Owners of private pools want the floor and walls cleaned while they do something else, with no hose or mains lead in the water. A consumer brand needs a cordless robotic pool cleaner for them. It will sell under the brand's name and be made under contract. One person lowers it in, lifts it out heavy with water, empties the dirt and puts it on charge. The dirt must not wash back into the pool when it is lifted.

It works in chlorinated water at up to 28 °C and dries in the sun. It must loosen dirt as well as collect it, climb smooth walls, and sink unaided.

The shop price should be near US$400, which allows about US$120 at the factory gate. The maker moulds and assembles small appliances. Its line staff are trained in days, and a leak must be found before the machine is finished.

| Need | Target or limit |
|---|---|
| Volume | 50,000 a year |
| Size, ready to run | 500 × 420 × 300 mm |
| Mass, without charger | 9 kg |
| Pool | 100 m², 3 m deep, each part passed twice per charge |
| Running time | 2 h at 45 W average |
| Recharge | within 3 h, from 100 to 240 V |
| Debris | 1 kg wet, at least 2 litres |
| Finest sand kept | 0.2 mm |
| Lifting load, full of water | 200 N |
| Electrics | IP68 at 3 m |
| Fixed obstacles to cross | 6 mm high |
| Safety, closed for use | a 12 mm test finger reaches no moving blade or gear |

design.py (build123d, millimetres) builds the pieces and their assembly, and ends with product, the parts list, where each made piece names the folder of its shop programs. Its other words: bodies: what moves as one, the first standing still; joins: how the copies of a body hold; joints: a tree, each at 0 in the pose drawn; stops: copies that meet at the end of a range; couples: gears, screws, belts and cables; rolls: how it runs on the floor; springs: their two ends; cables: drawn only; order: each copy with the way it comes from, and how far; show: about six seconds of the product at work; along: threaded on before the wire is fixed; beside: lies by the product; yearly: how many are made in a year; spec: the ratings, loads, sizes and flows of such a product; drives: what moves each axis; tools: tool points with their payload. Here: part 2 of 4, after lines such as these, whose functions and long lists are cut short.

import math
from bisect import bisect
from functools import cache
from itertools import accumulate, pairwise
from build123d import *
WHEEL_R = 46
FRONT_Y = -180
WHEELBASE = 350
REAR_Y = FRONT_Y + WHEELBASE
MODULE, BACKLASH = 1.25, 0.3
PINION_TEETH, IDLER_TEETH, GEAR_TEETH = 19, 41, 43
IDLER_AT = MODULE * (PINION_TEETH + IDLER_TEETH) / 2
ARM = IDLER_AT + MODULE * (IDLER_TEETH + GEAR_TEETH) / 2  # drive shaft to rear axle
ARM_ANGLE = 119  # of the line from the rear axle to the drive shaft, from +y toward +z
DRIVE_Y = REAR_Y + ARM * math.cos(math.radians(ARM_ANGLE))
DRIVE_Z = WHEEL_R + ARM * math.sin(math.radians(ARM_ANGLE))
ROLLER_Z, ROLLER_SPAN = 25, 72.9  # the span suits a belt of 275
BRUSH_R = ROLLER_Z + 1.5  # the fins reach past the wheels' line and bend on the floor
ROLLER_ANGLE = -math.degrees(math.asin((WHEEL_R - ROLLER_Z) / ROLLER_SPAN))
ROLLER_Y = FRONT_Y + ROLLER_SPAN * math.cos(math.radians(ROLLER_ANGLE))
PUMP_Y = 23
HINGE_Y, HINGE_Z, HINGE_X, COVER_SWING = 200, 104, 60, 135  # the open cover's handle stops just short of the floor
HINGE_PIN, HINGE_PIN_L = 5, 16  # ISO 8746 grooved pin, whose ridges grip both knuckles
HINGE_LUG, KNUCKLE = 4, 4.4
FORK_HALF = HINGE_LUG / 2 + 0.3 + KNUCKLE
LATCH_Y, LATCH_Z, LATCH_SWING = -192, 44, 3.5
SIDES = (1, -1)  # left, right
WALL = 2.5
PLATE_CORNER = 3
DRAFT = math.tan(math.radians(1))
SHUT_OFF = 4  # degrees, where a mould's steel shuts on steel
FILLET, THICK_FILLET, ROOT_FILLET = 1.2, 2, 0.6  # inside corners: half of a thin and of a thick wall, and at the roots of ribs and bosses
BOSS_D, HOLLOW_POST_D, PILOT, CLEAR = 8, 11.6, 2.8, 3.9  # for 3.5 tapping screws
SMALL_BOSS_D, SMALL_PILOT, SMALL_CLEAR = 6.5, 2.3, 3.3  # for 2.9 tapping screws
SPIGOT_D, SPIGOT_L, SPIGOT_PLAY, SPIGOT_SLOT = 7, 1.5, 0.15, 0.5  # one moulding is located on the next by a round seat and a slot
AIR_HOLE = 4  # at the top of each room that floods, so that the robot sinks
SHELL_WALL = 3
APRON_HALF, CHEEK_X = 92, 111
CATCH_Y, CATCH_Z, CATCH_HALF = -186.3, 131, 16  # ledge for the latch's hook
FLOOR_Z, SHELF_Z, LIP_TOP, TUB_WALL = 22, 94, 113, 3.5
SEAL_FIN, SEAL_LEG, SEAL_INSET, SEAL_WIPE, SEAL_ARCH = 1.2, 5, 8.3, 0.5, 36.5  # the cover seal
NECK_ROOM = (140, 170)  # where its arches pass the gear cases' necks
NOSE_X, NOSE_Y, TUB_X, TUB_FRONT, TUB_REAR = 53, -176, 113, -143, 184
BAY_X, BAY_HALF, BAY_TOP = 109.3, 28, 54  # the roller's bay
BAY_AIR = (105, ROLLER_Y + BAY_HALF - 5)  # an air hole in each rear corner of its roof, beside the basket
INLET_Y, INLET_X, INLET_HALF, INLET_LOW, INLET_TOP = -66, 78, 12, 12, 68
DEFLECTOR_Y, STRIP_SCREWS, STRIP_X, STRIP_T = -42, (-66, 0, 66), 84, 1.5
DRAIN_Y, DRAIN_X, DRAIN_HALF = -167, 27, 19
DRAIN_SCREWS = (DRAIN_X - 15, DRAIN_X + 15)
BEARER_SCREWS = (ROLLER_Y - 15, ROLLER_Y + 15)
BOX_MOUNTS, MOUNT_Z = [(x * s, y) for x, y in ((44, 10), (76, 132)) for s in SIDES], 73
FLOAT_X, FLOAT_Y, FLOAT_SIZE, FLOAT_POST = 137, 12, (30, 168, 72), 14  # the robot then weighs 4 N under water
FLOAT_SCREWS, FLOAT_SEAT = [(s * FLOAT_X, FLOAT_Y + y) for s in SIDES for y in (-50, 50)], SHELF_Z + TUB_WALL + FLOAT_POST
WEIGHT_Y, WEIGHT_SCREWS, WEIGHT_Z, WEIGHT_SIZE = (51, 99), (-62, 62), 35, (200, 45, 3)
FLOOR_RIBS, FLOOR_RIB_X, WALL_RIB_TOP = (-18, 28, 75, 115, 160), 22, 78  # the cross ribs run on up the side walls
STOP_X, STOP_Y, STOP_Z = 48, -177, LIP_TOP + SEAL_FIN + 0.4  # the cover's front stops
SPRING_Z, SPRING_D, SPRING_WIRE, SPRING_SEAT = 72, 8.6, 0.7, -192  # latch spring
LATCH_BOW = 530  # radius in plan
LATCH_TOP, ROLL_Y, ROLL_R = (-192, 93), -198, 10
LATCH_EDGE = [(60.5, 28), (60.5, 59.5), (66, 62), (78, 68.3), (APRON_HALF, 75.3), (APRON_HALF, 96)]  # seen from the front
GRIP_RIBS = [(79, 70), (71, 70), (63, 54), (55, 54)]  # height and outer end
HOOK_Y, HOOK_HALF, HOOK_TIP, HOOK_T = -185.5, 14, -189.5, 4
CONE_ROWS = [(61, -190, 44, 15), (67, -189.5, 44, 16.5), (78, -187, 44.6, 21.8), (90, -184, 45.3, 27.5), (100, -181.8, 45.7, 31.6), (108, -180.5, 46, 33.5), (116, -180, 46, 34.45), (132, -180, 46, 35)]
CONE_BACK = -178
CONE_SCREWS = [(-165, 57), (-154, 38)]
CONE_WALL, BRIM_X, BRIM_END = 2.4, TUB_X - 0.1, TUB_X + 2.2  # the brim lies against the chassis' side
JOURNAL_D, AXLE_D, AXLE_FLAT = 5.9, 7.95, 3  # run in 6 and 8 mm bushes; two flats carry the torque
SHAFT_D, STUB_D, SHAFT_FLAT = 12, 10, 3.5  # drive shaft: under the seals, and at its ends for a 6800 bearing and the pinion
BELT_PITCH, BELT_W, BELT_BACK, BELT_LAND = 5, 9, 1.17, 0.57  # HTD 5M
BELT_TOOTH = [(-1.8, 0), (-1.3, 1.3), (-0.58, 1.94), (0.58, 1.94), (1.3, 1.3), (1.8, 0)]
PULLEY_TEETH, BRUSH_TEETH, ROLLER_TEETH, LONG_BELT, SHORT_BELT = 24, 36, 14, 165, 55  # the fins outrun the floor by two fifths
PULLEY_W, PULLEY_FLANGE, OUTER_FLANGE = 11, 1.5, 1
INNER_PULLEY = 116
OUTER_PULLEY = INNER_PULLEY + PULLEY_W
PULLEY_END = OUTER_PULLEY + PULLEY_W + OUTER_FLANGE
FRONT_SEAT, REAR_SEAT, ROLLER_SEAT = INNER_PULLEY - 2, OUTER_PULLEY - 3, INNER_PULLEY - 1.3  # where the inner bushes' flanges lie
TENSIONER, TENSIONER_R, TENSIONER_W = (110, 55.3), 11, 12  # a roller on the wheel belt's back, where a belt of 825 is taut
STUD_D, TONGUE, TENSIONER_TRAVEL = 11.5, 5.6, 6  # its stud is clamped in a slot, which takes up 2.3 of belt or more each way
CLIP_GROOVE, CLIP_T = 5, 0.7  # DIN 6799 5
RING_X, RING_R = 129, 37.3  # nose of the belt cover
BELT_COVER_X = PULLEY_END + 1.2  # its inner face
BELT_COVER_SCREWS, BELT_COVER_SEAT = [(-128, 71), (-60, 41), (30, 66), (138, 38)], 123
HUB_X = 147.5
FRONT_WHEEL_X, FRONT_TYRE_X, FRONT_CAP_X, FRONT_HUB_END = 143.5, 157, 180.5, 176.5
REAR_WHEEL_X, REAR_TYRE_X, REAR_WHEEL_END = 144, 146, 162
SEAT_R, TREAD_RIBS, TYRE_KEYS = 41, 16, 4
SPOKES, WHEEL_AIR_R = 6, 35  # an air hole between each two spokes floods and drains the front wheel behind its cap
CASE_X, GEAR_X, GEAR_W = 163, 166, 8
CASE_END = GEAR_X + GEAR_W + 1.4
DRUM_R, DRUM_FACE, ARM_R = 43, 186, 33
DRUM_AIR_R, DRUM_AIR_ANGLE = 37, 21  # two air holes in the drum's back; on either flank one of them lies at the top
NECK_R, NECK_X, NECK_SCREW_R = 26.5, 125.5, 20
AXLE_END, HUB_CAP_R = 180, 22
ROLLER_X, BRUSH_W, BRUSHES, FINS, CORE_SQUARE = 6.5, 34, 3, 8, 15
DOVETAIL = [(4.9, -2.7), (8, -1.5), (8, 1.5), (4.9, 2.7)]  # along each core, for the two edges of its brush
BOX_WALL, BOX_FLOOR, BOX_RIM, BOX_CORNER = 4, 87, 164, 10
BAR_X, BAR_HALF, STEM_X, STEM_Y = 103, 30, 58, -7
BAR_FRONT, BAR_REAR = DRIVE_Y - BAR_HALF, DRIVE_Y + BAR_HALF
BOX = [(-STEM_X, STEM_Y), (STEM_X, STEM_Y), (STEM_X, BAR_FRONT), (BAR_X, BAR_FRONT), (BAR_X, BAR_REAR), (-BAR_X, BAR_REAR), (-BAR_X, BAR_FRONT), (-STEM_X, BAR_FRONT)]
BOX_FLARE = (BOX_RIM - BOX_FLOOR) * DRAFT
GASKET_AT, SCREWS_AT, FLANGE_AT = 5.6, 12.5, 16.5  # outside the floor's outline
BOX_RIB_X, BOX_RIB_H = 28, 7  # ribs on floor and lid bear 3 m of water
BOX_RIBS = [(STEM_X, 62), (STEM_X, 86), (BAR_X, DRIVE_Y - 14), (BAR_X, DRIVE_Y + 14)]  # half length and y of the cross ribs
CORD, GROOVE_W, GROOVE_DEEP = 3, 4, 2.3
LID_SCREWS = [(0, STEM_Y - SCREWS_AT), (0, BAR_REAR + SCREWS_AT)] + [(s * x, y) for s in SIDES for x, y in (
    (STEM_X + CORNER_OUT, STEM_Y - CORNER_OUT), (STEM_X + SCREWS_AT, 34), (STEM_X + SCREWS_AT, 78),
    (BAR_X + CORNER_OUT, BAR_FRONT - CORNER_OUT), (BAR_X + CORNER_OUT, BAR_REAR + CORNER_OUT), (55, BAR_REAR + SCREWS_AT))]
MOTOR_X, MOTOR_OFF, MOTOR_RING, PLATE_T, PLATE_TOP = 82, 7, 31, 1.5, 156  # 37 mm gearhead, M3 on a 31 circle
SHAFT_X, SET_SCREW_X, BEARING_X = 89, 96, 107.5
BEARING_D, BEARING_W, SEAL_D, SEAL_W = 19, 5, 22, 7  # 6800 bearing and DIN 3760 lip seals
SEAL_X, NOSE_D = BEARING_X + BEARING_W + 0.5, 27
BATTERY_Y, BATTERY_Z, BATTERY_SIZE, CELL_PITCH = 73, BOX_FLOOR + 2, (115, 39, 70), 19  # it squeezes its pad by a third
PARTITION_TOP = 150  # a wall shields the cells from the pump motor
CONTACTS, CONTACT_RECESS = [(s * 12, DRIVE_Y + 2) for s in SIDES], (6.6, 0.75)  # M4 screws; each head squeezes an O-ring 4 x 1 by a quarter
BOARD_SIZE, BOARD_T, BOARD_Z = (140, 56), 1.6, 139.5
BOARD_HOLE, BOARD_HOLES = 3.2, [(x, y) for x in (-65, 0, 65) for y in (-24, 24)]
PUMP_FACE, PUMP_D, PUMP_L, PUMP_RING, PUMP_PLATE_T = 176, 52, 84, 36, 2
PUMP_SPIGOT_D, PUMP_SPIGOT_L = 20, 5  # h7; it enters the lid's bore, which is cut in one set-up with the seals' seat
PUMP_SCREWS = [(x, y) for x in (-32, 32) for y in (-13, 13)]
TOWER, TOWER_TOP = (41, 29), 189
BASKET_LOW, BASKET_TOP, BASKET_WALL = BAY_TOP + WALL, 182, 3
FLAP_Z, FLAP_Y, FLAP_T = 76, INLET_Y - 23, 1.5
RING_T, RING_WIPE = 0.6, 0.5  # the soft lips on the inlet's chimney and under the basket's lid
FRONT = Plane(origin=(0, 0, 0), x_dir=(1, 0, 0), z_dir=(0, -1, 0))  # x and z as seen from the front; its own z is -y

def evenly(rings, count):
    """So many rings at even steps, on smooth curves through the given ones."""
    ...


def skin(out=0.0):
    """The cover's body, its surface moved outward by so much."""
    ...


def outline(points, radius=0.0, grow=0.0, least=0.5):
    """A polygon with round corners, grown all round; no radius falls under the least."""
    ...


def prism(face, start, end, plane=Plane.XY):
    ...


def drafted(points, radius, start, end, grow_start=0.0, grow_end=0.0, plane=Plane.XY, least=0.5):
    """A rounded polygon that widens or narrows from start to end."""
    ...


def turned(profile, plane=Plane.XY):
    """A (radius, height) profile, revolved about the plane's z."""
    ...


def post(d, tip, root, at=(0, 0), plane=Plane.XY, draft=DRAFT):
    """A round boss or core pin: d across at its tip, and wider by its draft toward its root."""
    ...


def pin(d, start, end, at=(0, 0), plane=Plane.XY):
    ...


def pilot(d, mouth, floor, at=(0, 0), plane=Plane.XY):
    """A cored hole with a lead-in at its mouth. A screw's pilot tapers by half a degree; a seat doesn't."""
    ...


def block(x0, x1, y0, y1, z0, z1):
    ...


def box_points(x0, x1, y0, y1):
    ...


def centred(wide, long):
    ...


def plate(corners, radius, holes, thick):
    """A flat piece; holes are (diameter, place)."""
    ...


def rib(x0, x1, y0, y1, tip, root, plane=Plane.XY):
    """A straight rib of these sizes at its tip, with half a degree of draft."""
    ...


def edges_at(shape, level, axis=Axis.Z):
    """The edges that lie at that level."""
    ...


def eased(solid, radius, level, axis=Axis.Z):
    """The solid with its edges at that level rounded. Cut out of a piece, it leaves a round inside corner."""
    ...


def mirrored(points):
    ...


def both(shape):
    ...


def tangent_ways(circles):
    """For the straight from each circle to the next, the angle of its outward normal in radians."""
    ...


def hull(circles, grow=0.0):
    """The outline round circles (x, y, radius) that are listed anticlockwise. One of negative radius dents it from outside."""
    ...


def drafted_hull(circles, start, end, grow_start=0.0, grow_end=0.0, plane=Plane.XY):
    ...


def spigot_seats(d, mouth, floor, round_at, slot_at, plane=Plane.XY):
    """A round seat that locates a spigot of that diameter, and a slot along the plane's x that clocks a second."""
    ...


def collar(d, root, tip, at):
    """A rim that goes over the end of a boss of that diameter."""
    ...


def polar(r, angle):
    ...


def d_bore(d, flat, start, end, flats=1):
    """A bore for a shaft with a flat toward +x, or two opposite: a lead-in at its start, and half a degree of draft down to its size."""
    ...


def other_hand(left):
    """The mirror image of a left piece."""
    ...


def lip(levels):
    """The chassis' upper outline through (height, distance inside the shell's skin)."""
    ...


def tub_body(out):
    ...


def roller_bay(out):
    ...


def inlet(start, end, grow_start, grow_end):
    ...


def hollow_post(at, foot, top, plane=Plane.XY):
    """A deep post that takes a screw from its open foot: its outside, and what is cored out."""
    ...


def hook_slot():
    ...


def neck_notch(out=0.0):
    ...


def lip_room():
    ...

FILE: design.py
@cache
def make_chassis():
    inner_floor, side = FLOOR_Z + TUB_WALL, Plane.YZ
    with BuildPart() as left:  # what stands on the left side wall
        add([post(BOSS_D + 2.5, BELT_COVER_SEAT, TUB_X - 2, at, side) for at in BELT_COVER_SCREWS])  # they carry the front wheel's load
        add([post(BOSS_D, CONE_ROWS[0][0], NOSE_X - 2, at, side) for at in CONE_SCREWS])
        add(post(13.5, REAR_SEAT, TUB_X - 2, (REAR_Y, WHEEL_R), side))
        add(post(16, ROLLER_SEAT, BAY_X, (ROLLER_Y, ROLLER_Z), side))
        for x in (HINGE_X - FORK_HALF, HINGE_X + FORK_HALF - KNUCKLE):
            add(drafted_hull([(HINGE_Y, HINGE_Z, 5.8), (191.4, HINGE_Z + 4.6, 1), (191.4, SHELF_Z + 2, 1)], x, x + KNUCKLE, plane=side))
            add(rib(x + 1.2, x + KNUCKLE - 1.2, TUB_REAR - 3, 191, HINGE_Z + 3, SHELF_Z + 2))  # backs the knuckle
        add(rib(STOP_X - 1.5, STOP_X + 1.5, STOP_Y - 4.5, STOP_Y, STOP_Z, SHELF_Z + 2))
    holes = [pilot(PILOT, BELT_COVER_SEAT, TUB_X - 1, at, side) for at in BELT_COVER_SCREWS]
    holes += spigot_seats(SPIGOT_D, BELT_COVER_SEAT, BELT_COVER_SEAT - SPIGOT_L - 0.2, BELT_COVER_SCREWS[0], BELT_COVER_SCREWS[-1], side)
    holes += [pilot(PILOT, CONE_ROWS[0][0], NOSE_X - 0.8, at, side) for at in CONE_SCREWS]
    holes += [pilot(8, REAR_SEAT, REAR_SEAT - 5.3, (REAR_Y, WHEEL_R), side), post(7, TUB_X, REAR_SEAT - 5, (REAR_Y, WHEEL_R), side), pilot(10, ROLLER_SEAT, BAY_X - 1, (ROLLER_Y, ROLLER_Z), side)]
    holes += [pin(HINGE_PIN, HINGE_X - FORK_HALF - 0.5, HINGE_X + FORK_HALF + 0.5, (HINGE_Y, HINGE_Z), side), neck_notch()]
    holes += [drafted(box_points(DRAIN_X - DRAIN_HALF, DRAIN_X + DRAIN_HALF, DRAIN_Y + 7, DRAIN_Y + 20), 2, FLOOR_Z - 1, inner_floor + 1)]
    holes += [pin(AIR_HOLE, BAY_TOP - 1, BAY_TOP + WALL + 1, BAY_AIR)]
    from_below = [((s * x, DRAIN_Y), FLOOR_Z) for x in DRAIN_SCREWS for s in SIDES] + [((x, DEFLECTOR_Y), FLOOR_Z) for x in STRIP_SCREWS]
    posts = [hollow_post(at, FLOOR_Z, MOUNT_Z) for at in BOX_MOUNTS]
    with BuildPart() as room:
        add(tub_body(-TUB_WALL))
        add(roller_bay(WALL), mode=Mode.SUBTRACT)
        fillet(edges_at(room, inner_floor), THICK_FILLET)
    with BuildPart() as tub:
        add(lip([(SHELF_Z, 4.7), (HINGE_Z, 4.5), (LIP_TOP, 5.2)]))
        add(both(prism(outline([(NOSE_X - 3, SHELF_Z), (200, SHELF_Z - 1), (200, SHELF_Z + 1.5)]), -250, 250, FRONT)), mode=Mode.SUBTRACT)  # draft for the slides
        add(tub_body(0))
        fillet(tub.edges(Select.NEW), THICK_FILLET)
        add([room.part, eased(lip_room(), FILLET, SHELF_Z + TUB_WALL), eased(roller_bay(0), FILLET, BAY_TOP)], mode=Mode.SUBTRACT)
        add(inlet(INLET_LOW, FLOOR_Z + 1, 2.7, 2.9))
        fillet(tub.edges(Select.NEW), ROOT_FILLET)
        add([*both(left.part), inlet(FLOOR_Z + 1, INLET_TOP, 2.9, 2.2), *(outside for outside, _ in posts)])
        add([post(HOLLOW_POST_D - 2 * SPIGOT_L * DRAFT, MOUNT_Z + SPIGOT_L, MOUNT_Z, at) for at in BOX_MOUNTS[2:]])
        add([post(SMALL_BOSS_D, z + 11.2, z + 1, at) for at, z in from_below])
        add([post(SMALL_BOSS_D, BAY_TOP - 8, BAY_TOP + 1, (0, y)) for y in BEARER_SCREWS])
        add([post(BOSS_D, WEIGHT_Z, FLOOR_Z + 1, (x, y)) for x in WEIGHT_SCREWS for y in WEIGHT_Y])
        add([rib(s * 92 - 0.7, s * 92 + 0.7, -56, -34, BASKET_LOW, FLOOR_Z + 1) for s in SIDES])  # the basket stands on them
        add([rib(3 - TUB_X, TUB_X - 3, y - 0.9, y + 0.9, WEIGHT_Z - 1, FLOOR_Z + 1) for y in FLOOR_RIBS])
        add([rib(s * FLOOR_RIB_X - 0.9, s * FLOOR_RIB_X + 0.9, FLOOR_RIBS[0], FLOOR_RIBS[-1], WEIGHT_Z - 2, FLOOR_Z + 1) for s in SIDES])
        add([rib(s * (TUB_X - 12), s * (TUB_X - 3), y - 0.8, y + 0.8, WALL_RIB_TOP, FLOOR_Z + 1) for s in SIDES for y in FLOOR_RIBS])
        add([post(BOSS_D, FLOAT_SEAT, SHELF_Z + 2, at) for at in FLOAT_SCREWS])
        add(block(-4, 4, HOOK_Y - 2, HOOK_Y, SHELF_Z + 1, SHELF_Z + TUB_WALL + 3))  # the latch's stop
        add([rib(s * 5.8 - 0.8, s * 5.8 + 0.8, NOSE_Y - 1.3, NOSE_Y + 1.5, SPRING_Z - 6, SPRING_Z + 6) for s in SIDES])  # keep the spring's end in place
        cuts = [shape for hole in holes for shape in both(hole)] + [core for _, cores in posts for core in cores]
        cuts += [inlet(INLET_LOW - 1, INLET_TOP + 1, 0.6, 0), hook_slot(), *spigot_seats(BOSS_D, MOUNT_Z + SPIGOT_L, MOUNT_Z, *BOX_MOUNTS[2:])]
        cuts += [pilot(SMALL_PILOT, z, z + 9.2, at) for at, z in from_below]
        cuts += [pilot(SMALL_PILOT, BAY_TOP - 8, BAY_TOP + 0.5, (0, y)) for y in BEARER_SCREWS]
        cuts += [pilot(PILOT, WEIGHT_Z, FLOOR_Z + 2, (x, y)) for x in WEIGHT_SCREWS for y in WEIGHT_Y]
        cuts += [pilot(PILOT, FLOAT_SEAT, FLOAT_SEAT - FLOAT_POST, at) for at in FLOAT_SCREWS]
        add(cuts, mode=Mode.SUBTRACT)
    return tub.part


def neck_arch(r, foot, start, end):
    """A round top on splayed legs, over the left gear case's neck."""
    half, up = polar(r, SHUT_OFF)
    splay = half + (DRIVE_Z + up - foot) * up / half
    front, crown, rear = (DRIVE_Y - half, DRIVE_Z + up), (DRIVE_Y, DRIVE_Z + r), (DRIVE_Y + half, DRIVE_Z + up)
    legs = Wire.make_polygon([rear, (DRIVE_Y + splay, foot), (DRIVE_Y - splay, foot), front], close=False)
    return prism(Face(Wire([Edge.make_three_point_arc(front, crown, rear), *legs.edges()])), start, end, Plane.YZ)


def neck_room():
    return neck_arch(NECK_R + 0.6, LIP_TOP - SEAL_LEG - 1, *NECK_ROOM)


def make_cover_seal():
    """Lies on the chassis' lip and wipes the shell, so that the pump draws through the inlet."""
    low, top = LIP_TOP - SEAL_LEG, LIP_TOP + SEAL_FIN
    with BuildPart() as arch:
        add(neck_arch(SEAL_ARCH, LIP_TOP, 150, 165))
        split(bisect_by=Plane((153, 0, LIP_TOP), z_dir=(1, 0, -DRAFT)))
    with BuildPart() as leg:
        add(lip([(low, 6), (LIP_TOP, 6)]))
        add(lip_room(), mode=Mode.INTERSECT)
    with BuildPart() as seal:
        add([lip([(LIP_TOP, 1), (top, 1)]), leg.part])
        add(lip([(low - 1, SEAL_INSET - 0.1), (LIP_TOP, SEAL_INSET), (top + 1, SEAL_INSET - 0.1)]), mode=Mode.SUBTRACT)
        add(both(arch.part))
        add(skin(SEAL_WIPE - SHELL_WALL), mode=Mode.INTERSECT)
        add([*both(neck_room()), rib(-HOOK_HALF - 2, HOOK_HALF + 2, HOOK_Y - 0.3, NOSE_Y, top + 1, low - 1)], mode=Mode.SUBTRACT)
    return seal.part


def make_inlet_ring():
    """Stands on the chimney's rim and wipes the basket's chimney, so that no sand gets round the mesh."""
    level = INLET_TOP + 3
    with BuildPart() as ring:
        add([inlet(INLET_TOP, level, 2.1, 1), inlet(level, level + RING_T, 2.4 + RING_WIPE, 2.4 + RING_WIPE)])
        add(inlet(INLET_TOP - 1, level + 2, 0.1, 0.1), mode=Mode.SUBTRACT)
    return ring.part


def latch_body(out):
    """All that lies behind the latch's bowed face, moved forward by so much."""
    (top_y, top_z), r = LATCH_TOP, ROLL_R + out
    way = math.degrees(math.atan2(top_z - LATCH_Z, top_y - ROLL_Y) + math.acos(ROLL_R / math.dist(LATCH_TOP, (ROLL_Y, LATCH_Z))))
    on_roll = lambda angle: Vector(ROLL_Y, LATCH_Z) + polar(r, angle)
    crest = on_roll(way) + polar(60, way - 90)
    with BuildPart() as body:
        with BuildSketch(Plane.YZ):
            with BuildLine():
                ThreePointArc(on_roll(way), on_roll(215), on_roll(265))
                back = on_roll(265) + polar(40, -5)
                Polyline(on_roll(265), back, (back.X, crest.Y), crest, on_roll(way))
            make_face()
        revolve(axis=Axis((0, top_y + LATCH_BOW, 0), (0, 0, 1)), revolution_arc=24)
    return body.part.rotate(Axis((0, top_y + LATCH_BOW, 0), (0, 0, 1)), -12)


def latch_face():
    return outline([*LATCH_EDGE[:-1], (APRON_HALF, LATCH_TOP[1]), (-APRON_HALF, LATCH_TOP[1]), *mirrored(LATCH_EDGE[-2::-1])])


def make_latch():
    end = LATCH_EDGE[0][0]
    with BuildPart() as latch:
        add(prism(latch_face(), 170, 215, FRONT))
        add(latch_body(0), mode=Mode.INTERSECT)
        add([latch_body(-WALL), block(-70, 70, LATCH_Y, -160, 20, LATCH_Z)], mode=Mode.SUBTRACT)
        with BuildPart() as grips:
            with BuildSketch(FRONT.offset(170)):
                for z, reach in GRIP_RIBS:
                    with Locations(*[(s * (reach + 9) / 2, z) for s in SIDES]):
                        SlotOverall(reach - 9, 2)
            extrude(amount=45)
            add(latch_body(0.7), mode=Mode.INTERSECT)
            add(latch_body(-1), mode=Mode.SUBTRACT)
        with BuildPart() as back:
            ear = [FRONT.offset(y) * outline(box_points(end - 2.2 - d, end + 0.22 - d, LATCH_Z - 6 - d, LATCH_Z + 6 + d)).outer_wire() for y, d in ((-LATCH_Y - 3, 0), (210, 0.2))]
            add(both(Solid.make_loft(ear, ruled=True)))
            add(post(SPRING_D + 1, -SPRING_SEAT, 205, (0, SPRING_Z), FRONT))
            add(latch_body(-1), mode=Mode.INTERSECT)
        add(both(turned([(0, end - 1), (2.5, end - 1), (2.5, end + 4.5), (2, end + 5), (0, end + 5)], Plane((0, LATCH_Y, LATCH_Z), x_dir=(0, 1, 0), z_dir=(1, 0, 0)))))
        with BuildPart() as hook:
            top_y, top_z = LATCH_TOP
            with BuildSketch(Plane.YZ):
                Polygon((top_y + 1, top_z - 3.6), (HOOK_Y + HOOK_T, top_z - 3.4), (HOOK_Y + HOOK_T, CATCH_Z - 8), (HOOK_Y + 3, CATCH_Z + 8.7), (HOOK_Y + 1, CATCH_Z + 8.8), (HOOK_TIP, CATCH_Z + 1.5),
                        (HOOK_TIP, CATCH_Z + 0.55), (HOOK_Y, CATCH_Z + 0.5), (HOOK_Y, top_z + 0.15), (top_y + 1, top_z + 0.05), align=None)
            extrude(amount=HOOK_HALF + 1, both=True)
            add(drafted(box_points(-HOOK_HALF, HOOK_HALF, 80, 150), 0, -HOOK_Y - HOOK_T - 1, -top_y, -0.2, 0, FRONT), mode=Mode.INTERSECT)
        travel = (SPRING_Z - LATCH_Z) * math.tan(math.radians(LATCH_SWING))
        tip = travel + 0.3 - NOSE_Y - (SHELF_Z - SPRING_Z) * DRAFT  # the spring's guide ends the stroke
        add(post(6.4, tip, -SPRING_SEAT + 1, (0, SPRING_Z), FRONT))
        add(post(3.2, 194.5, tip, (0, SPRING_Z), FRONT), mode=Mode.SUBTRACT)
    return latch.part


SPRING_FITTED = NOSE_Y + (SHELF_Z - SPRING_Z - SPRING_D / 2) * DRAFT - SPRING_SEAT


def make_latch_spring():
    with BuildPart() as spring:
        with BuildSketch():
            Circle(SPRING_D / 2)
            Circle(SPRING_D / 2 - SPRING_WIRE, mode=Mode.SUBTRACT)
        extrude(amount=SPRING_FITTED)
    return spring.part


def cone_body(out):
    rows = [(x - min(out, 0) * (k == 0) + (out < 0) * (k == len(CONE_ROWS) - 1), y, z, r + out) for k, (x, y, z, r) in enumerate(CONE_ROWS)]
    return Solid.make_loft([Wire.make_circle(r, Plane((x, y, z), x_dir=(0, 1, 0), z_dir=(1, 0, 0))) for ((x, y, z, r),) in evenly([[row] for row in rows], 14)])


# Behind each cone, a cup round its two screws rises to a brim, whose eyes go over the roller's boss and the belt cover's first boss.
CONE_CUP = [(FRONT_Y, WHEEL_R, 11), (*CONE_SCREWS[1], 7), (*CONE_SCREWS[0], 7)]
CONE_BRIM = [(FRONT_Y, WHEEL_R, 14), (ROLLER_Y, ROLLER_Z, 11), (*BELT_COVER_SCREWS[0], 8)]


def behind_cone(ahead=0.0):
    """All that lies behind the cone's flat back, moved forward by so much."""
    return prism(outline([(35, CONE_BACK - 3.5 - ahead), (160, CONE_BACK + 0.9 - ahead), (160, -100), (35, -100)]), -20, 110)


def cone_cup(start, out):
    flare = DRAFT * 0.6
    return drafted_hull(CONE_CUP, start, BRIM_END, out + (start - CONE_ROWS[0][0]) * flare, out + (BRIM_END - CONE_ROWS[0][0]) * flare, Plane.YZ)


@cache
def make_cone():
    x, axle = CONE_ROWS[0][0], (FRONT_Y, WHEEL_R)

    def web(angle):
        return rib(-0.7, 0.7, 4, 40, FRONT_SEAT - 1, x + 1, Plane((0, *axle), x_dir=(0, *polar(1, angle - 90)), z_dir=(1, 0, 0)))

    def lengthwise(edges):
        return [edge for edge in edges if abs((edge @ 1 - edge @ 0).X) > 20]

    with BuildPart() as hollow:
        add(cone_body(-CONE_WALL))
        add(behind_cone(CONE_WALL).split(Plane.YZ.offset(BRIM_END), Keep.BOTTOM), mode=Mode.SUBTRACT)
        split(bisect_by=Plane.YZ.offset(x + WALL))
        fillet(lengthwise(hollow.edges()), FILLET)
        add(eased(cone_cup(x + WALL, -2.2), FILLET, x + WALL, Axis.X))
    with BuildPart() as cone:
        add(drafted(box_points(-0.6, 0.6, 10, 45), 0, x, INNER_PULLEY, 0, 0.55, Plane((0, *axle), x_dir=(0, *polar(1, 128)), z_dir=(1, 0, 0))))  # the flange along its underside
        add(cone_body(2.6), mode=Mode.INTERSECT)
        add(post(66.4, x, INNER_PULLEY, axle, Plane.YZ), mode=Mode.INTERSECT)  # it runs out toward the wide end
        add(cone_body(0))
        add(behind_cone(), mode=Mode.SUBTRACT)
        add(cone_cup(x, 0))
        fillet(lengthwise(cone.edges(Select.NEW)), FILLET)
        add(drafted_hull(CONE_BRIM, BRIM_X, BRIM_END, -0.05, 0, Plane.YZ) & behind_cone(1))
        fillet(edges_at(cone.edges(Select.NEW), BRIM_X, Axis.X), FILLET)
        add(hollow.part, mode=Mode.SUBTRACT)
        add(post(12, FRONT_SEAT, x + 1, axle, Plane.YZ, DRAFT * 0.6))
        for brace in (web(130) & cone_body(-1.2), web(230) & cone_body(-1.2), web(4) & cone_cup(x, -1.1)):  # for the bush's post
            add(brace)
            fillet(lengthwise(cone.edges(Select.NEW)), ROOT_FILLET)
        cuts = [pin(CLEAR, x - 1, x + 4, at, Plane.YZ) for at in CONE_SCREWS] + [pilot(5.3, x, x + 4, (LATCH_Y, LATCH_Z), Plane.YZ)]
        cuts += [pilot(8, FRONT_SEAT, FRONT_SEAT - 5.3, axle, Plane.YZ), post(6.8, FRONT_SEAT - 5, x - 1, axle, Plane.YZ, DRAFT * 0.6)]
        cuts += [pilot(d, BRIM_X, BRIM_END + 1, at[:2], Plane.YZ) for d, at in zip((16.2, 11.1), CONE_BRIM[1:])]
        add(cuts, mode=Mode.SUBTRACT)
    return cone.part


def make_right_cone():
    return other_hand(make_cone())


# From just behind the roller's pulley, its underside is level with the chassis' floor.
BELT_COVER = [(FRONT_Y, WHEEL_R, RING_R), (ROLLER_Y, ROLLER_Z, 15.5), (ROLLER_Y + 32, FLOOR_Z - 20, -20), (REAR_Y, FLOOR_Z + 28, 28)]
BELT_COVER_RIM = [(RING_X, -260), (RING_X, CONE_BACK + 4), (TUB_X + 0.3, TUB_FRONT - 2.4), (TUB_X + 0.3, 240)]  # in plan: it steps out to make room for the cone


@cache
def make_belt_cover():
    face, outer, plane, (y, z) = BELT_COVER_X, BELT_COVER_X + WALL, Plane.YZ, TENSIONER
    posts = [hollow_post(at, outer, BELT_COVER_SEAT, plane) for at in BELT_COVER_SCREWS]
    located, reach = (BELT_COVER_SCREWS[0], BELT_COVER_SCREWS[-1]), TENSIONER_TRAVEL + STUD_D / 2
    with BuildPart() as cover:
        add(drafted_hull(BELT_COVER, BELT_COVER_RIM[-1][0], outer, 0.2, -0.3, plane))
        chamfer(cover.faces().sort_by(Axis.X)[-1].edges(), 0.8)
        add(eased(drafted_hull(BELT_COVER, TUB_X, face, -1.8, -2.3, plane), FILLET, face, Axis.X), mode=Mode.SUBTRACT)
        add(prism(outline([*BELT_COVER_RIM[:3], (TUB_X - 1, TUB_FRONT), (TUB_X - 1, BELT_COVER_RIM[0][1])]), -5, 100), mode=Mode.SUBTRACT)
        add([outside for outside, _ in posts] + [post(15, HUB_X - 0.5, face + 1, (FRONT_Y, WHEEL_R), plane)])
        fillet(edges_at(cover.edges(Select.NEW), face, Axis.X), ROOT_FILLET)
        add([post(SPIGOT_D, BELT_COVER_SEAT - SPIGOT_L, BELT_COVER_SEAT + 0.5, at, plane) for at in located])
        cuts = [core for _, cores in posts for core in cores] + [pin(CLEAR, BELT_COVER_SEAT - SPIGOT_L, BELT_COVER_SEAT, at, plane) for at in located]
        cuts += [pilot(10, face, HUB_X, (FRONT_Y, WHEEL_R), plane), pilot(AXLE_D + 1.5, face, outer + 1, (REAR_Y, WHEEL_R), plane)]  # the rear axle passes clear
        cuts += [prism(outline(box_points(y - TONGUE / 2 - 0.1, y + TONGUE / 2 + 0.1, z - reach, z + reach), 1), face - 1, outer + 1, plane)]  # the tensioner's slot
        add(cuts, mode=Mode.SUBTRACT)
    return cover.part


def make_right_belt_cover():
    return other_hand(make_belt_cover())


def make_bearer():
    """Carries the inner ends of both roller axles; its own origin is on their axis."""
    top, x = BAY_TOP - 8 - ROLLER_Z, ROLLER_X - CLIP_T - 0.3
    with BuildPart() as bearer:
        with BuildSketch():
            SlotOverall(40, 9)
        extrude(amount=WALL)
        with Locations(*[(y - ROLLER_Y, 0) for y in BEARER_SCREWS]):
            Hole(SMALL_CLEAR / 2)
    with BuildPart() as hanger:
        add(Location((0, 0, top - WALL), (0, 0, 90)) * bearer.part)
        add(prism(outline([(-5, 0), (5, 0), (8, top - 1), (-8, top - 1)]), -1.5, 1.5, Plane.YZ))
        add(both(post(11, x, 0, plane=Plane.YZ)))
        add(both(pilot(6.2, x, -0.1, plane=Plane.YZ)), mode=Mode.SUBTRACT)
    return hanger.part


DRAIN_FLAP = box_points(-DRAIN_HALF - 4, DRAIN_HALF + 4, -6, 24), PLATE_CORNER, [(3.2, (x - DRAIN_X, 0)) for x in DRAIN_SCREWS], FLAP_T


def make_drain_flap():
    return plate(*DRAIN_FLAP)


@cache
def make_drain_clamp():
    """Holds a drain flap under the nose; its deep end is a skid."""
    top, skid = FLOOR_Z - FLAP_T, box_points(47, 59, -187, -175)
    with BuildPart() as clamp:
        add(drafted([(4, DRAIN_Y + 4.5), (4, DRAIN_Y - 5), (26, DRAIN_Y - 5), (33, -186), (52, -186), (52, DRAIN_Y + 4.5)], 2, top - 3, top))
        add(drafted(skid, 3, top - 8.5, top, -0.8, 0))
        add([drafted(skid, 3, top - 6.5, top + 1, -2.5, -1.8), *(pin(SMALL_CLEAR, top - 4, top + 1, (x, DRAIN_Y)) for x in DRAIN_SCREWS)], mode=Mode.SUBTRACT)
    return clamp.part


def make_right_drain_clamp():
    return other_hand(make_drain_clamp())


def make_deflector():
    """A soft blade behind the inlet; its own origin is on the floor's underside."""
    deep = FLOOR_Z - 1
    with BuildPart() as blade:
        with BuildSketch(Plane.YZ):
            Polygon((-8, 0), (-7.6, -deep), (-6.4, -deep), (-5.6, -2), (6, -2), (6, 0), align=None)
        extrude(amount=STRIP_X + 17, both=True)
        add(prism(outline([(-STRIP_X - 16, 9), (STRIP_X + 16, 9), (STRIP_X + 10, -deep), (-STRIP_X - 10, -deep)], 5), -10, 10, FRONT), mode=Mode.INTERSECT)
        add([pin(3.2, 1, -3, (x, 0)) for x in STRIP_SCREWS], mode=Mode.SUBTRACT)
    return blade.part


CLAMP_STRIP = centred(2 * STRIP_X, 10), 2, [(SMALL_CLEAR, (x, 0)) for x in STRIP_SCREWS], STRIP_T


def make_clamp_strip():
    return plate(*CLAMP_STRIP)


def make_float():
    wide, long, high = FLOAT_SIZE
    with BuildPart() as foam:
        add(drafted(box_points(-wide / 2, wide / 2, -long / 2, long / 2), 7, 0, high, 0, -1.4))
        fillet(foam.faces().sort_by(Axis.Z)[-1].edges(), 3)
        for _, y in FLOAT_SCREWS[:2]:
            add([post(BOSS_D + 0.6, -1, FLOAT_POST + 1, (0, y - FLOAT_Y), draft=DRAFT * 0.6), post(12.5, FLOAT_POST, high + 1, (0, y - FLOAT_Y))], mode=Mode.SUBTRACT)
    return foam.part


TRIM_WEIGHT = centred(*WEIGHT_SIZE[:2]), 4, [(4.5, (x, 0)) for x in WEIGHT_SCREWS], WEIGHT_SIZE[2]


def make_trim_weight():
    return plate(*TRIM_WEIGHT)


# ================================================================ wheels and their drive
# Each shaft: its diameter, its flats' distance from the axis and their number, where it starts and ends, the steps (diameter, shoulder) that lead in from
# each end, the shoulders of its flats, the thread in its outer end, and whether an E-clip's groove lies at the inner journal's shoulder.
AXLE = dict(d=AXLE_D, flat=AXLE_FLAT, count=2)
GEAR_JOURNAL = (JOURNAL_D, GEAR_X + GEAR_W + 0.3)
SHAFTS = {
    "front": dict(AXLE, ends=(INNER_PULLEY - 8, FRONT_HUB_END), steps=([(JOURNAL_D, INNER_PULLEY)], []), flats=(PULLEY_END, HUB_X), thread=4, clip=True),
    "rear": dict(AXLE, ends=(REAR_SEAT - 5, AXLE_END), steps=([(JOURNAL_D, OUTER_PULLEY)], [GEAR_JOURNAL]), flats=(PULLEY_END, HUB_X), thread=3, clip=True),
    "roller": dict(AXLE, ends=(0.5, INNER_PULLEY + 7), steps=([(JOURNAL_D, ROLLER_X)], []), flats=(ROLLER_X + BRUSHES * BRUSH_W, INNER_PULLEY), thread=4, clip=True),
    "drive": dict(d=SHAFT_D, flat=SHAFT_FLAT, count=1, ends=(SHAFT_X, AXLE_END), steps=([(STUB_D, BEARING_X + BEARING_W)], [GEAR_JOURNAL, (STUB_D, CASE_X)]),
                  flats=(None, GEAR_X), thread=None, clip=False),
}
THREADS = {3: (0.5, 2.5), 4: (0.7, 3.3)}  # pitch and tap drill
THREAD_DEEP, TAP_DRILL_DEEP, END_CHAMFER, EDGE_BREAK = 9, 12, 0.5, 0.3
SEAL_LEAD = 3  # the seals go on last, from outside: their lips pass over the pinion's flat without touching, and up a cone of this length
MOTOR_SHAFT_D, SOCKET_DRILL, SOCKET_DEEP = 6, 5.8, 15


def shaft_end(d, end, steps, way):
    """Radius and length along the outside of a shaft, from one of its ends inward."""
    radii = [step[0] / 2 for step in steps] + [d / 2]
    points = [(radii[0] - END_CHAMFER, end), (radii[0], end + way * END_CHAMFER)]
    for (_, shoulder), (r, after) in zip(steps, pairwise(radii)):
        points += [(r, shoulder), (after, shoulder + way * SEAL_LEAD)] if shoulder == CASE_X else [(r, shoulder), (after - EDGE_BREAK, shoulder), (after, shoulder + way * EDGE_BREAK)]
    return points


def drilled(d, mouth, floor):
    """A blind hole with the cone of a 140 degree drill."""
    return turned([(0, mouth), (d / 2, mouth), (d / 2, floor), (0, floor + math.copysign(d / 2 * math.tan(math.radians(20)), floor - mouth))])


def shaft(d, flat, count, ends, steps, flats, thread, clip):
    start, end = ends
    with BuildPart() as part:
        add(turned([(0, start), *shaft_end(d, start, steps[0], 1), *shaft_end(d, end, steps[1], -1)[::-1], (0, end)]))
        add([block(s * flat, s * d, -d, d, a, b) for a, b in ((start, flats[0]), (flats[1], end)) if a and b for s in SIDES[:count]], mode=Mode.SUBTRACT)
        if thread:
            add([pin(thread, end, end - THREAD_DEEP), drilled(THREADS[thread][1], end, end - TAP_DRILL_DEEP)], mode=Mode.SUBTRACT)
        if clip:
            shoulder = steps[0][0][1]
            add(turned(box_points(CLIP_GROOVE / 2, d, shoulder - CLIP_T - 0.05, shoulder)), mode=Mode.SUBTRACT)
    return part.part


def make_front_axle():
    return shaft(**SHAFTS["front"])


def make_rear_axle():
    return shaft(**SHAFTS["rear"])


def make_roller_axle():
    return shaft(**SHAFTS["roller"])


def make_drive_shaft():
    with BuildPart() as part:
        add(shaft(**SHAFTS["drive"]))
        add([pin(MOTOR_SHAFT_D, SHAFT_X, SHAFT_X + SOCKET_DEEP), drilled(SOCKET_DRILL, SHAFT_X, SHAFT_X + SOCKET_DEEP + 1)], mode=Mode.SUBTRACT)  # for the gear motor's 6 mm D shaft
        add(pin(3, 0, SHAFT_D, (0, SET_SCREW_X), Plane.YZ), mode=Mode.SUBTRACT)
    return part.part


def axle_bore(start, end):
    return d_bore(AXLE_D + 0.1, AXLE_FLAT + 0.05, start, end, 2)

def gear_face(teeth):
    """Involute teeth of 20 degrees, one of them on +x."""
    pitch = MODULE * teeth / 2
    base, root, tip = pitch * math.cos(math.radians(20)), pitch - 1.25 * MODULE, pitch + MODULE
    involute = lambda r: math.degrees(math.tan(a := math.acos(min(base / r, 1))) - a)
    half = lambda r: 90 / teeth - math.degrees(BACKLASH / 4 / pitch) + involute(pitch) - involute(r)
    radii = [root, (root + pitch) / 2, pitch, (pitch + tip) / 2, tip]
    edges = []
    for at in (k * 360 / teeth for k in range(teeth)):
        up, down = ([polar(r, at + s * half(r)) for r in radii] for s in (-1, 1))
        edges += [Edge.make_spline(up), Edge.make_line(up[-1], down[-1]), Edge.make_spline(down[::-1]), Edge.make_line(down[0], polar(root, at + 360 / teeth - half(root)))]
    return Face(Wire(edges))


def gear(teeth, bore, hub_r=None):
    """With a hub, it is cored from both sides down to a web."""
    with BuildPart() as part:
        extrude(gear_face(teeth), amount=GEAR_W, dir=(0, 0, 1))
        if hub_r:
            rim = MODULE * (teeth / 2 - 1.25) - 2.6
            add([turned([(hub_r, a), (rim, a), (rim - 0.1, b), (hub_r + 0.1, b)]) for a, b in ((0, GEAR_W / 2 - 1.3), (GEAR_W, GEAR_W / 2 + 1.3))], mode=Mode.SUBTRACT)
        add(bore, mode=Mode.SUBTRACT)
    return part.part


def make_pinion():
    return gear(PINION_TEETH, d_bore(STUB_D + 0.1, SHAFT_FLAT + 0.05, 0, GEAR_W), 6.5)


def make_idler():
    return gear(IDLER_TEETH, pilot(BOSS_D + 0.4, 0, GEAR_W), 7)


def make_wheel_gear():
    return gear(GEAR_TEETH, axle_bore(0, GEAR_W), 6.6)


def pitch_radius(teeth):
    return teeth * BELT_PITCH / math.tau


def toothed(teeth, root, tip):
    """For an HTD 5M belt, with a groove on +x; drafted from the flange to the free end."""
    r = pitch_radius(teeth) - BELT_LAND
    with BuildPart() as part:
        add(post(2 * r - 0.2, tip, root, draft=DRAFT * 0.6))
        with PolarLocations(r - 0.5, teeth):
            add(post(3.25, root, tip + math.copysign(1, tip), draft=DRAFT * 0.6), mode=Mode.SUBTRACT)
    return part.part


def flange(teeth, thick=PULLEY_FLANGE):
    return pin(2 * (pitch_radius(teeth) - BELT_LAND) + 4, 0, thick)


def coring(teeth, mouth, floor):
    rim = pitch_radius(teeth) - 5
    return eased(turned([(6.5, mouth), (rim, mouth), (rim - 0.15, floor), (6.65, floor)]), FILLET, floor)


def pulley(teeth, recess):
    with BuildPart() as part:
        add([toothed(teeth, PULLEY_FLANGE, PULLEY_W), flange(teeth)])
        add([recess, axle_bore(0, PULLEY_W)], mode=Mode.SUBTRACT)
    return part.part


def make_pulley():
    return pulley(PULLEY_TEETH, coring(PULLEY_TEETH, PULLEY_W, WALL))


def make_roller_pulley():
    return pulley(ROLLER_TEETH, post(10, 7, PULLEY_W) + turned([(5.4, 0), (7, 0), (6.9, 4.5), (5.5, 4.5)]))


def make_twin_pulley():
    """The wheel belt runs outside its flange, and the roller belt inside."""
    with BuildPart() as part:
        add([toothed(PULLEY_TEETH, PULLEY_FLANGE, PULLEY_W), flange(BRUSH_TEETH), toothed(BRUSH_TEETH, 0, -PULLEY_W)])
        add([coring(PULLEY_TEETH, PULLEY_W, WALL), coring(BRUSH_TEETH, -PULLEY_W, 0), *(axle_bore(s * PULLEY_W, PULLEY_FLANGE) for s in SIDES)], mode=Mode.SUBTRACT)
    return part.part


def make_pulley_flange():
    """Welded on the free end of each wheel pulley, so that the belt runs between two flanges."""
    with BuildPart() as part:
        add(flange(PULLEY_TEETH, OUTER_FLANGE))
        add(axle_bore(0, OUTER_FLANGE), mode=Mode.SUBTRACT)
    return part.part


TENSIONER_X = BELT_COVER_X - TENSIONER_W - 0.3  # the roller's inner face


def make_tensioner_roller():
    bore, w = STUD_D / 2 + 0.25, TENSIONER_W
    with BuildPart() as roller:
        add([post(2 * TENSIONER_R - 0.15, end, w / 2, draft=DRAFT * 0.6) for end in (0, w)])
        for mouth, floor in ((0, w / 2 - 1), (w, w / 2 + 1)):
            add([post(2 * bore, w / 2, mouth, draft=DRAFT * 0.6), turned([(bore + 1.6, mouth), (TENSIONER_R - 1.7, mouth), (TENSIONER_R - 1.8, floor), (bore + 1.7, floor)])], mode=Mode.SUBTRACT)
    return roller.part


def make_tensioner_stud():
    """Its tongue rides in the belt cover's slot, and a screw from outside draws its shoulder against the cover."""
    head, tip = TENSIONER_X - 0.3, BELT_COVER_X + WALL - 0.4
    with BuildPart() as stud:
        add([pin(STUD_D + 3.5, head - 1.5, head), post(STUD_D, tip, head, draft=DRAFT * 0.6)])
        add([block(s * TONGUE / 2, s * STUD_D, -STUD_D, STUD_D, BELT_COVER_X, tip) for s in SIDES], mode=Mode.SUBTRACT)
        add(pilot(PILOT, tip, head + 1), mode=Mode.SUBTRACT)
    return stud.part


# The belts' pitch lines, anticlockwise from the front axle
LONG_DRIVE = [(0, 0, pitch_radius(PULLEY_TEETH)), (WHEELBASE, 0, pitch_radius(PULLEY_TEETH)), (TENSIONER[0] - FRONT_Y, TENSIONER[1] - WHEEL_R, -TENSIONER_R - BELT_BACK)]
SHORT_DRIVE = [(0, 0, pitch_radius(BRUSH_TEETH)), (*polar(ROLLER_SPAN, ROLLER_ANGLE), pitch_radius(ROLLER_TEETH))]


def first_tooth(circles):
    """How far along the lower run the first tooth lies, so that the teeth fall in the front pulley's grooves."""
    return (math.radians(ARM_ANGLE) - tangent_ways(circles)[0]) * circles[0][2] % BELT_PITCH


def belt(circles, count):
    """An HTD 5M belt of so many teeth."""
    path = hull(circles)
    lead = (tangent_ways(circles)[0] - tangent_ways(circles)[-1]) % math.tau * circles[0][2] + first_tooth(circles)

    def spot(s, deep):
        t = s / (count * BELT_PITCH) % 1
        return path @ t + Vector(0, 0, BELT_LAND + deep).cross(path % t)

    inside = [spot(lead + k * BELT_PITCH + u, deep) for k in range(count) for u, deep in BELT_TOOTH]
    with BuildPart() as part:
        extrude(Face(hull(circles, BELT_BACK), [Wire.make_polygon(inside)]), amount=BELT_W, dir=(0, 0, 1))
    return part.part


ROLLER_RUN = math.sqrt(ROLLER_SPAN ** 2 - (SHORT_DRIVE[0][2] - SHORT_DRIVE[1][2]) ** 2)
ROLLER_CLOCK = math.degrees(tangent_ways(SHORT_DRIVE)[0] + (first_tooth(SHORT_DRIVE) - ROLLER_RUN) % BELT_PITCH / SHORT_DRIVE[1][2])


def make_wheel_belt():
    return belt(LONG_DRIVE, LONG_BELT)


def make_roller_belt():
    return belt(SHORT_DRIVE, SHORT_BELT)


def tyre_keys(start, end, grow=0.0):
    return [Rot(0, 0, k * 360 / TYRE_KEYS) * rib(SEAT_R - 1.5, SEAT_R + 1 + grow, -1.2 - grow, 1.2 + grow, end, start) for k in range(TYRE_KEYS)]


def wheel(rim, web, tyre, hub_end, capped=False):
    """A rim of that profile on a web, with spokes, keys for its tyre and a hub for the axle."""
    with BuildPart() as part:
        add([turned(rim), pin(2 * SEAT_R - 3, web, web + WALL), post(13, HUB_X, web + 1), post(13, hub_end, web + 1), *tyre_keys(*tyre)])
        with PolarLocations(0, SPOKES):
            add(rib(6, SEAT_R - 1.6, -0.65, 0.65, tyre[1] - 5, web + 1))
        add([axle_bore(HUB_X, GEAR_X - 0.1), post(8.5, GEAR_X - 0.1, hub_end + 1, draft=DRAFT * 0.6)], mode=Mode.SUBTRACT)
        if capped:
            with PolarLocations(WHEEL_AIR_R, SPOKES, 180 / SPOKES):
                add(pin(AIR_HOLE, web - 1, web + WALL + 1), mode=Mode.SUBTRACT)
    return part.part


def make_front_wheel():
    x, seat, end = FRONT_WHEEL_X, FRONT_TYRE_X, FRONT_CAP_X - 0.3
    rim = [(39.8, x), (41.4, x), (42.2, x + 1), (43.5, seat - 1), (43.5, seat), (SEAT_R + 0.1, seat), (SEAT_R - 0.2, end), (SEAT_R - 2.1, end), (SEAT_R - 2.4, seat), (39.6, seat)]
    return wheel(rim, seat - 0.5, (seat - 0.5, end), FRONT_HUB_END - 0.2, capped=True)  # the cap is screwed tight to the axle's end


def make_rear_wheel():
    x, seat, end = REAR_WHEEL_X, REAR_TYRE_X, REAR_WHEEL_END
    rim = [(SEAT_R - 2.2, x), (43.5, x), (43.5, seat), (SEAT_R + 0.1, seat), (SEAT_R - 0.1, end), (SEAT_R - 2.1, end), (SEAT_R - 2.35, HUB_X + 2)]
    return wheel(rim, HUB_X + 1, (seat - 0.5, end), GEAR_X - 0.1)


def tyre(start, end):
    """Stretched over its rim by 2.5 per cent, and keyed."""
    with BuildPart() as part:
        add(turned([(SEAT_R - 1, start), (WHEEL_R - 1.3, start), (WHEEL_R - 1.3, end - 1), (WHEEL_R - 2.3, end), (SEAT_R - 1, end)]))
        with BuildPart() as ribs:
            with PolarLocations(0, TREAD_RIBS):
                add(prism(outline([(WHEEL_R - 2.5, -5.5), (WHEEL_R + 0.5, -4), (WHEEL_R + 0.5, 4), (WHEEL_R - 2.5, 5.5)]), start, end - 1))
            add(pin(2 * WHEEL_R, start, end), mode=Mode.INTERSECT)
        add(tyre_keys(start - 0.5, end + 0.5, 0.02), mode=Mode.SUBTRACT)
    return part.part


def make_front_tyre():
    return tyre(FRONT_TYRE_X, FRONT_CAP_X - 0.1)


def make_rear_tyre():
    return tyre(REAR_TYRE_X, REAR_WHEEL_END)


def make_wheel_cap():
    x, seat = FRONT_CAP_X, FRONT_HUB_END
    with BuildPart() as cap:
        add(turned([(2.2, seat), (7.2, seat), (7.3, x), (42, x), (42, x + 1), (40.5, x + 2.3), (17, x + 2.5), (16.5, x + 1.9), (15.5, x + 1.9), (15, x + 2.5), (5.1, x + 2.5), (5, seat + 2), (2.2, seat + 2)]))
    return cap.part


def make_hub_cap():
    x, r = AXLE_END, HUB_CAP_R
    with BuildPart() as cap:
        add(turned([(1.7, x), (6, x), (6.1, x + 3), (r - 2.1, x + 3), (r - 2, x - 1), (r, x - 1), (r - 0.1, x + 4), (r - 1.1, x + 5), (4.1, x + 5), (4, x + 2), (1.7, x + 2)]))
    return cap.part


NECK_SCREWS = [polar(NECK_SCREW_R, a) for a in (60, 180, 300)]
CASE_SCREWS = [polar(IDLER_AT, a) for a in (36, 108, 252, 324)] + [(-63, -25), (-63, 25)]
IDLER_PLACE = (-IDLER_AT, 0)


def keyhole(start, end, grow_start, grow_end):
    """The drum and the arm that runs from it to the rear axle."""
    drum = turned([(0, start), (DRUM_R + grow_start, start), (DRUM_R + grow_end, end), (0, end)])
    return [drum, drafted_hull([(-ARM, 0, ARM_R), (-5, 0, ARM_R - 0.5)], start, end, grow_start, grow_end)]


def make_gear_case():
    web = CASE_X + WALL
    with BuildPart() as case:
        add(keyhole(CASE_X, CASE_END, -0.25, 0))
        add([eased(room, FILLET, web) for room in keyhole(web, CASE_END + 1, -2.4, -2.2)], mode=Mode.SUBTRACT)
        add(post(2 * NECK_R, NECK_X, CASE_X + 1))
        fillet(case.edges(Select.NEW), FILLET)
        add(collar(BOSS_D, NECK_X, NECK_X - SPIGOT_L, NECK_SCREWS[1]))  # it clocks the case on the motor box
        add([post(SMALL_BOSS_D + (1 if k < 4 else -0.5), CASE_END, web - 1, at) for k, at in enumerate(CASE_SCREWS)])  # those in the drum grow from its wall
        add([post(BOSS_D, CASE_END, web - 1, IDLER_PLACE, draft=DRAFT * 0.6), pin(13, web - 1, GEAR_X - 0.1, IDLER_PLACE)])
        cuts = [eased(post(2 * (NECK_R - WALL), NECK_X + WALL, web + 1), ROOT_FILLET, NECK_X + WALL)]  # the screws' heads leave no room for more
        cuts += [pilot(NOSE_D + 0.2, NECK_X, NECK_X + 4), pin(16, CASE_X - 1, web + 1, (-ARM, 0))]
        cuts += [pin(AIR_HOLE, CASE_X - 1, web + 1, polar(DRUM_AIR_R, s * DRUM_AIR_ANGLE)) for s in SIDES]
        cuts += [pin(CLEAR, NECK_X - 1, NECK_X + 4, at) for at in NECK_SCREWS] + [pilot(SMALL_PILOT, CASE_END, web, at) for at in [*CASE_SCREWS, IDLER_PLACE]]
        add(cuts, mode=Mode.SUBTRACT)
    return case.part


def make_gear_cover():
    x, wells = CASE_END, [*CASE_SCREWS[:4], IDLER_PLACE]
    dome = lambda out: turned([(0, x + out), (DRUM_R + out, x + out), (DRUM_R + out - 0.1, x + 4 + out / 2), (33 + out / 3, DRUM_FACE + out), (0, DRUM_FACE + out)])
    with BuildPart() as cover:
        add([dome(0), keyhole(x, x + WALL, 0, -0.1)[1]])
        add(dome(-2.3), mode=Mode.SUBTRACT)
        with BuildPart() as bosses:
            add([post(9.6, x, DRUM_FACE, at) for at in wells] + [post(13, x, DRUM_FACE)])
            add(dome(-0.5) + pin(2 * DRUM_R - 1, x, x + 1), mode=Mode.INTERSECT)
        add(post(13, AXLE_END - 0.3, x + 1, (-ARM, 0)))  # its bush and the hub cap alone set the rear axle's end float
        add([collar(SMALL_BOSS_D - 0.5, x, x - SPIGOT_L, at) for at in CASE_SCREWS[4:]])  # locate it on the case
        cuts = [post(6.2, x + WALL, DRUM_FACE + 1, at) for at in wells] + [pin(SMALL_CLEAR, x - 1, x + 4, at) for at in [*CASE_SCREWS, IDLER_PLACE]]
        cuts += [core for at, end in (((0, 0), DRUM_FACE - 2.3), ((-ARM, 0), AXLE_END)) for core in (pilot(8, x, x + 3.2, at), post(7, end, x + 3, at))]
        cuts += [turned([(r - 0.5, DRUM_FACE - 0.5), (r + 0.5, DRUM_FACE - 0.5), (r + 0.9, DRUM_FACE + 0.1), (r - 0.9, DRUM_FACE + 0.1)]) for r in (14, 27)]
        add(cuts, mode=Mode.SUBTRACT)
    return cover.part


def make_roller_core():
    """One for each brush; it slides on to the axle's flats."""
    with BuildPart() as core:
        add([drafted(centred(CORE_SQUARE, CORE_SQUARE), 4, BRUSH_W / 2, end, 0, -0.2) for end in (0, BRUSH_W - 0.1)])
        add([axle_bore(end, BRUSH_W / 2) for end in (0, BRUSH_W - 0.1)], mode=Mode.SUBTRACT)
        add([drafted(DOVETAIL, 0, BRUSH_W / 2, end, 0, 0.17) for end in (0, BRUSH_W - 0.1)], mode=Mode.SUBTRACT)
    return core.part


def make_brush():
    """A slit sleeve that is changed from below without tools: it is wrapped round its core, and its two edges are pressed into the dovetail."""
    with BuildPart() as brush:
        with BuildSketch():
            Circle(11.5)
            with PolarLocations(0, FINS, 180 / FINS):
                Polygon((10, -0.9), (BRUSH_R, -0.45), (BRUSH_R, 0.45), (10, 0.9), align=None)
            Circle(BRUSH_R, mode=Mode.INTERSECT)
            RectangleRounded(CORE_SQUARE - 0.5, CORE_SQUARE - 0.5, 3.75, mode=Mode.SUBTRACT)
            Polygon(*DOVETAIL, align=None)
            Rectangle(BRUSH_R, 0.8, align=(Align.MIN, Align.CENTER), mode=Mode.SUBTRACT)
        extrude(amount=BRUSH_W - 0.5)
    return brush.part


# ================================================================ motor box and pump
def box_body(start, end, grow_start, grow_end=None):
    return drafted(BOX, BOX_CORNER, start, end, grow_start, grow_start if grow_end is None else grow_end)


def on_axle(side, y, z, clock=ARM_ANGLE):
    """The place of what turns about an axle of that side, its flat turned to the clock angle."""
    return Plane((0, y, z), x_dir=(0, *polar(1, clock)), z_dir=(side, 0, 0))


def box_ribs(tip, root, front, across):
    """Two ribs along the box from that y, and these across it."""
    along = [rib(s * BOX_RIB_X - 0.8, s * BOX_RIB_X + 0.8, front, BAR_REAR, tip, root) for s in SIDES]
    return along + [rib(-half, half, y - 0.8, y + 0.8, tip, root) for half, y in across]


def board_screws():
    return [(x, DRIVE_Y + y) for x, y in BOARD_HOLES]


def stepped_bore(seats, stock):
    """The profile of seats (diameter, floor, mouth), the deepest first. With stock they are narrower, and drafted."""
    walls = [point for d, floor, mouth in seats for point in ((d / 2 - stock, floor), (d / 2 - stock / 3, mouth))]
    (r, mouth), full = walls.pop(), seats[-1][0] / 2
    return [*walls, (r, mouth - 1.2), (full, mouth - 1), (full + 0.4, mouth), (0, mouth)] if stock else [*walls, (full, mouth - 1), (full + 0.4, mouth), (0, mouth)]


DRIVE_SEATS = [(BEARING_D, BEARING_X, SEAL_X), (SEAL_D, SEAL_X, NECK_X + WALL)]


def make_motor_box(stock=0.0):
    """With stock, as it leaves the mould: its seats for bearings and seals are then bored."""
    under, drive, flange = BOX_FLOOR - BOX_WALL, on_axle(1, DRIVE_Y, DRIVE_Z), BOX_RIM - GROOVE_DEEP - 2
    nose = [post(NOSE_D, NECK_X + WALL, BAR_X + 2, plane=drive, draft=DRAFT * 0.6), *(post(BOSS_D, NECK_X, BAR_X + 2, at, drive) for at in NECK_SCREWS)]
    bores = [turned([(0, BAR_X - 2), (8, BAR_X - 2), (8.1, BEARING_X), *stepped_bore(DRIVE_SEATS, stock)], drive)]
    bores += [pilot(PILOT, NECK_X, BEARING_X, at, drive) for at in NECK_SCREWS]
    slots = [rib(x - 0.6, x + 0.6, y - s * 4.5, y + s * 2, DRIVE_Z + 8, BOX_FLOOR - 1) for x in (MOTOR_X - 1.1, MOTOR_X + PLATE_T + 1.1) for y, s in ((BAR_FRONT, -1), (BAR_REAR, 1))]
    front, rear = (BATTERY_Y + s * (BATTERY_SIZE[1] / 2 + 1.4) for s in (-1, 1))
    with BuildPart() as box:
        add(eased(box_body(under, BOX_RIM, BOX_WALL - 0.05, BOX_WALL + BOX_FLARE), THICK_FILLET + BOX_WALL, under))
        add(box_body(flange, BOX_RIM, FLANGE_AT - 0.1, FLANGE_AT))
        fillet(edges_at(box.edges(Select.NEW), flange), THICK_FILLET)
        add(eased(box_body(BOX_FLOOR, BOX_RIM, 0, BOX_FLARE), THICK_FILLET, BOX_FLOOR), mode=Mode.SUBTRACT)
        add(both(nose[0]))
        fillet(box.edges(Select.NEW), FILLET)
        add([shape for one in nose[1:] + slots for shape in both(one)])
        add([post(SMALL_BOSS_D, BOX_RIM - 12.5, flange + 1, at) for at in LID_SCREWS] + [post(BOSS_D, MOUNT_Z, under + 1, at) for at in BOX_MOUNTS])
        add(box_ribs(under - BOX_RIB_H, under + 1, STEM_Y, [(STEM_X, PUMP_Y), *BOX_RIBS[:3]]))
        add([rib(-STEM_X - 2, STEM_X + 2, front - 0.7, front + 0.7, PARTITION_TOP, BOX_FLOOR - 1), rib(-48, 48, rear - 1.1, rear + 0.6, BOX_FLOOR + 14, BOX_FLOOR - 1)])  # the battery's cradle
        add([post(7.6, BOARD_Z, BOX_FLOOR - 1, at) for at in board_screws()])
        add([rib(x - 0.8, x + 0.8, y, y + math.copysign(8.5, y - DRIVE_Y), BOARD_Z - 2, BOX_FLOOR - 1) for x, y in board_screws() if x or y > DRIVE_Y])  # tie the board's posts to the walls
        groove = box_body(BOX_RIM - GROOVE_DEEP, BOX_RIM + 1, GASKET_AT + GROOVE_W / 2) - box_body(flange, BOX_RIM + 2, GASKET_AT - GROOVE_W / 2)
        cuts = [eased(groove, ROOT_FILLET, BOX_RIM - GROOVE_DEEP), *(shape for bore in bores for shape in both(bore))]
        cuts += [pilot(SMALL_PILOT, BOX_RIM, BOX_RIM - 11, at) for at in LID_SCREWS] + [pilot(PILOT, MOUNT_Z, BOX_FLOOR - WALL, at) for at in BOX_MOUNTS]
        cuts += [core for at in board_screws() for core in (pilot(SMALL_PILOT, BOARD_Z, BOARD_Z - 9, at), post(4.2, BOARD_Z - 11.5, under - 1, at))]
        cuts += [core for at in CONTACTS for core in (pin(4.2, under, BOX_FLOOR + 1, at), pin(CONTACT_RECESS[0], under - 1, under + CONTACT_RECESS[1], at))]
        add(cuts, mode=Mode.SUBTRACT)
    return box.part


def make_gasket():
    path = outline(BOX, BOX_CORNER, GASKET_AT).outer_wire()
    with BuildPart() as cord:
        with BuildSketch(Plane(path @ 0, z_dir=path % 0)):
            Circle(CORD / 2)
        sweep(path=path)
    return cord.part


def pump_screws():
    return [(x, PUMP_Y + y) for x, y in PUMP_SCREWS]


PUMP_SEATS = [(PUMP_SPIGOT_D, PUMP_FACE + PUMP_PLATE_T + 0.3, TOWER_TOP), (SEAL_D, TOWER_TOP, TOWER_TOP + 2 * SEAL_W + 1)]
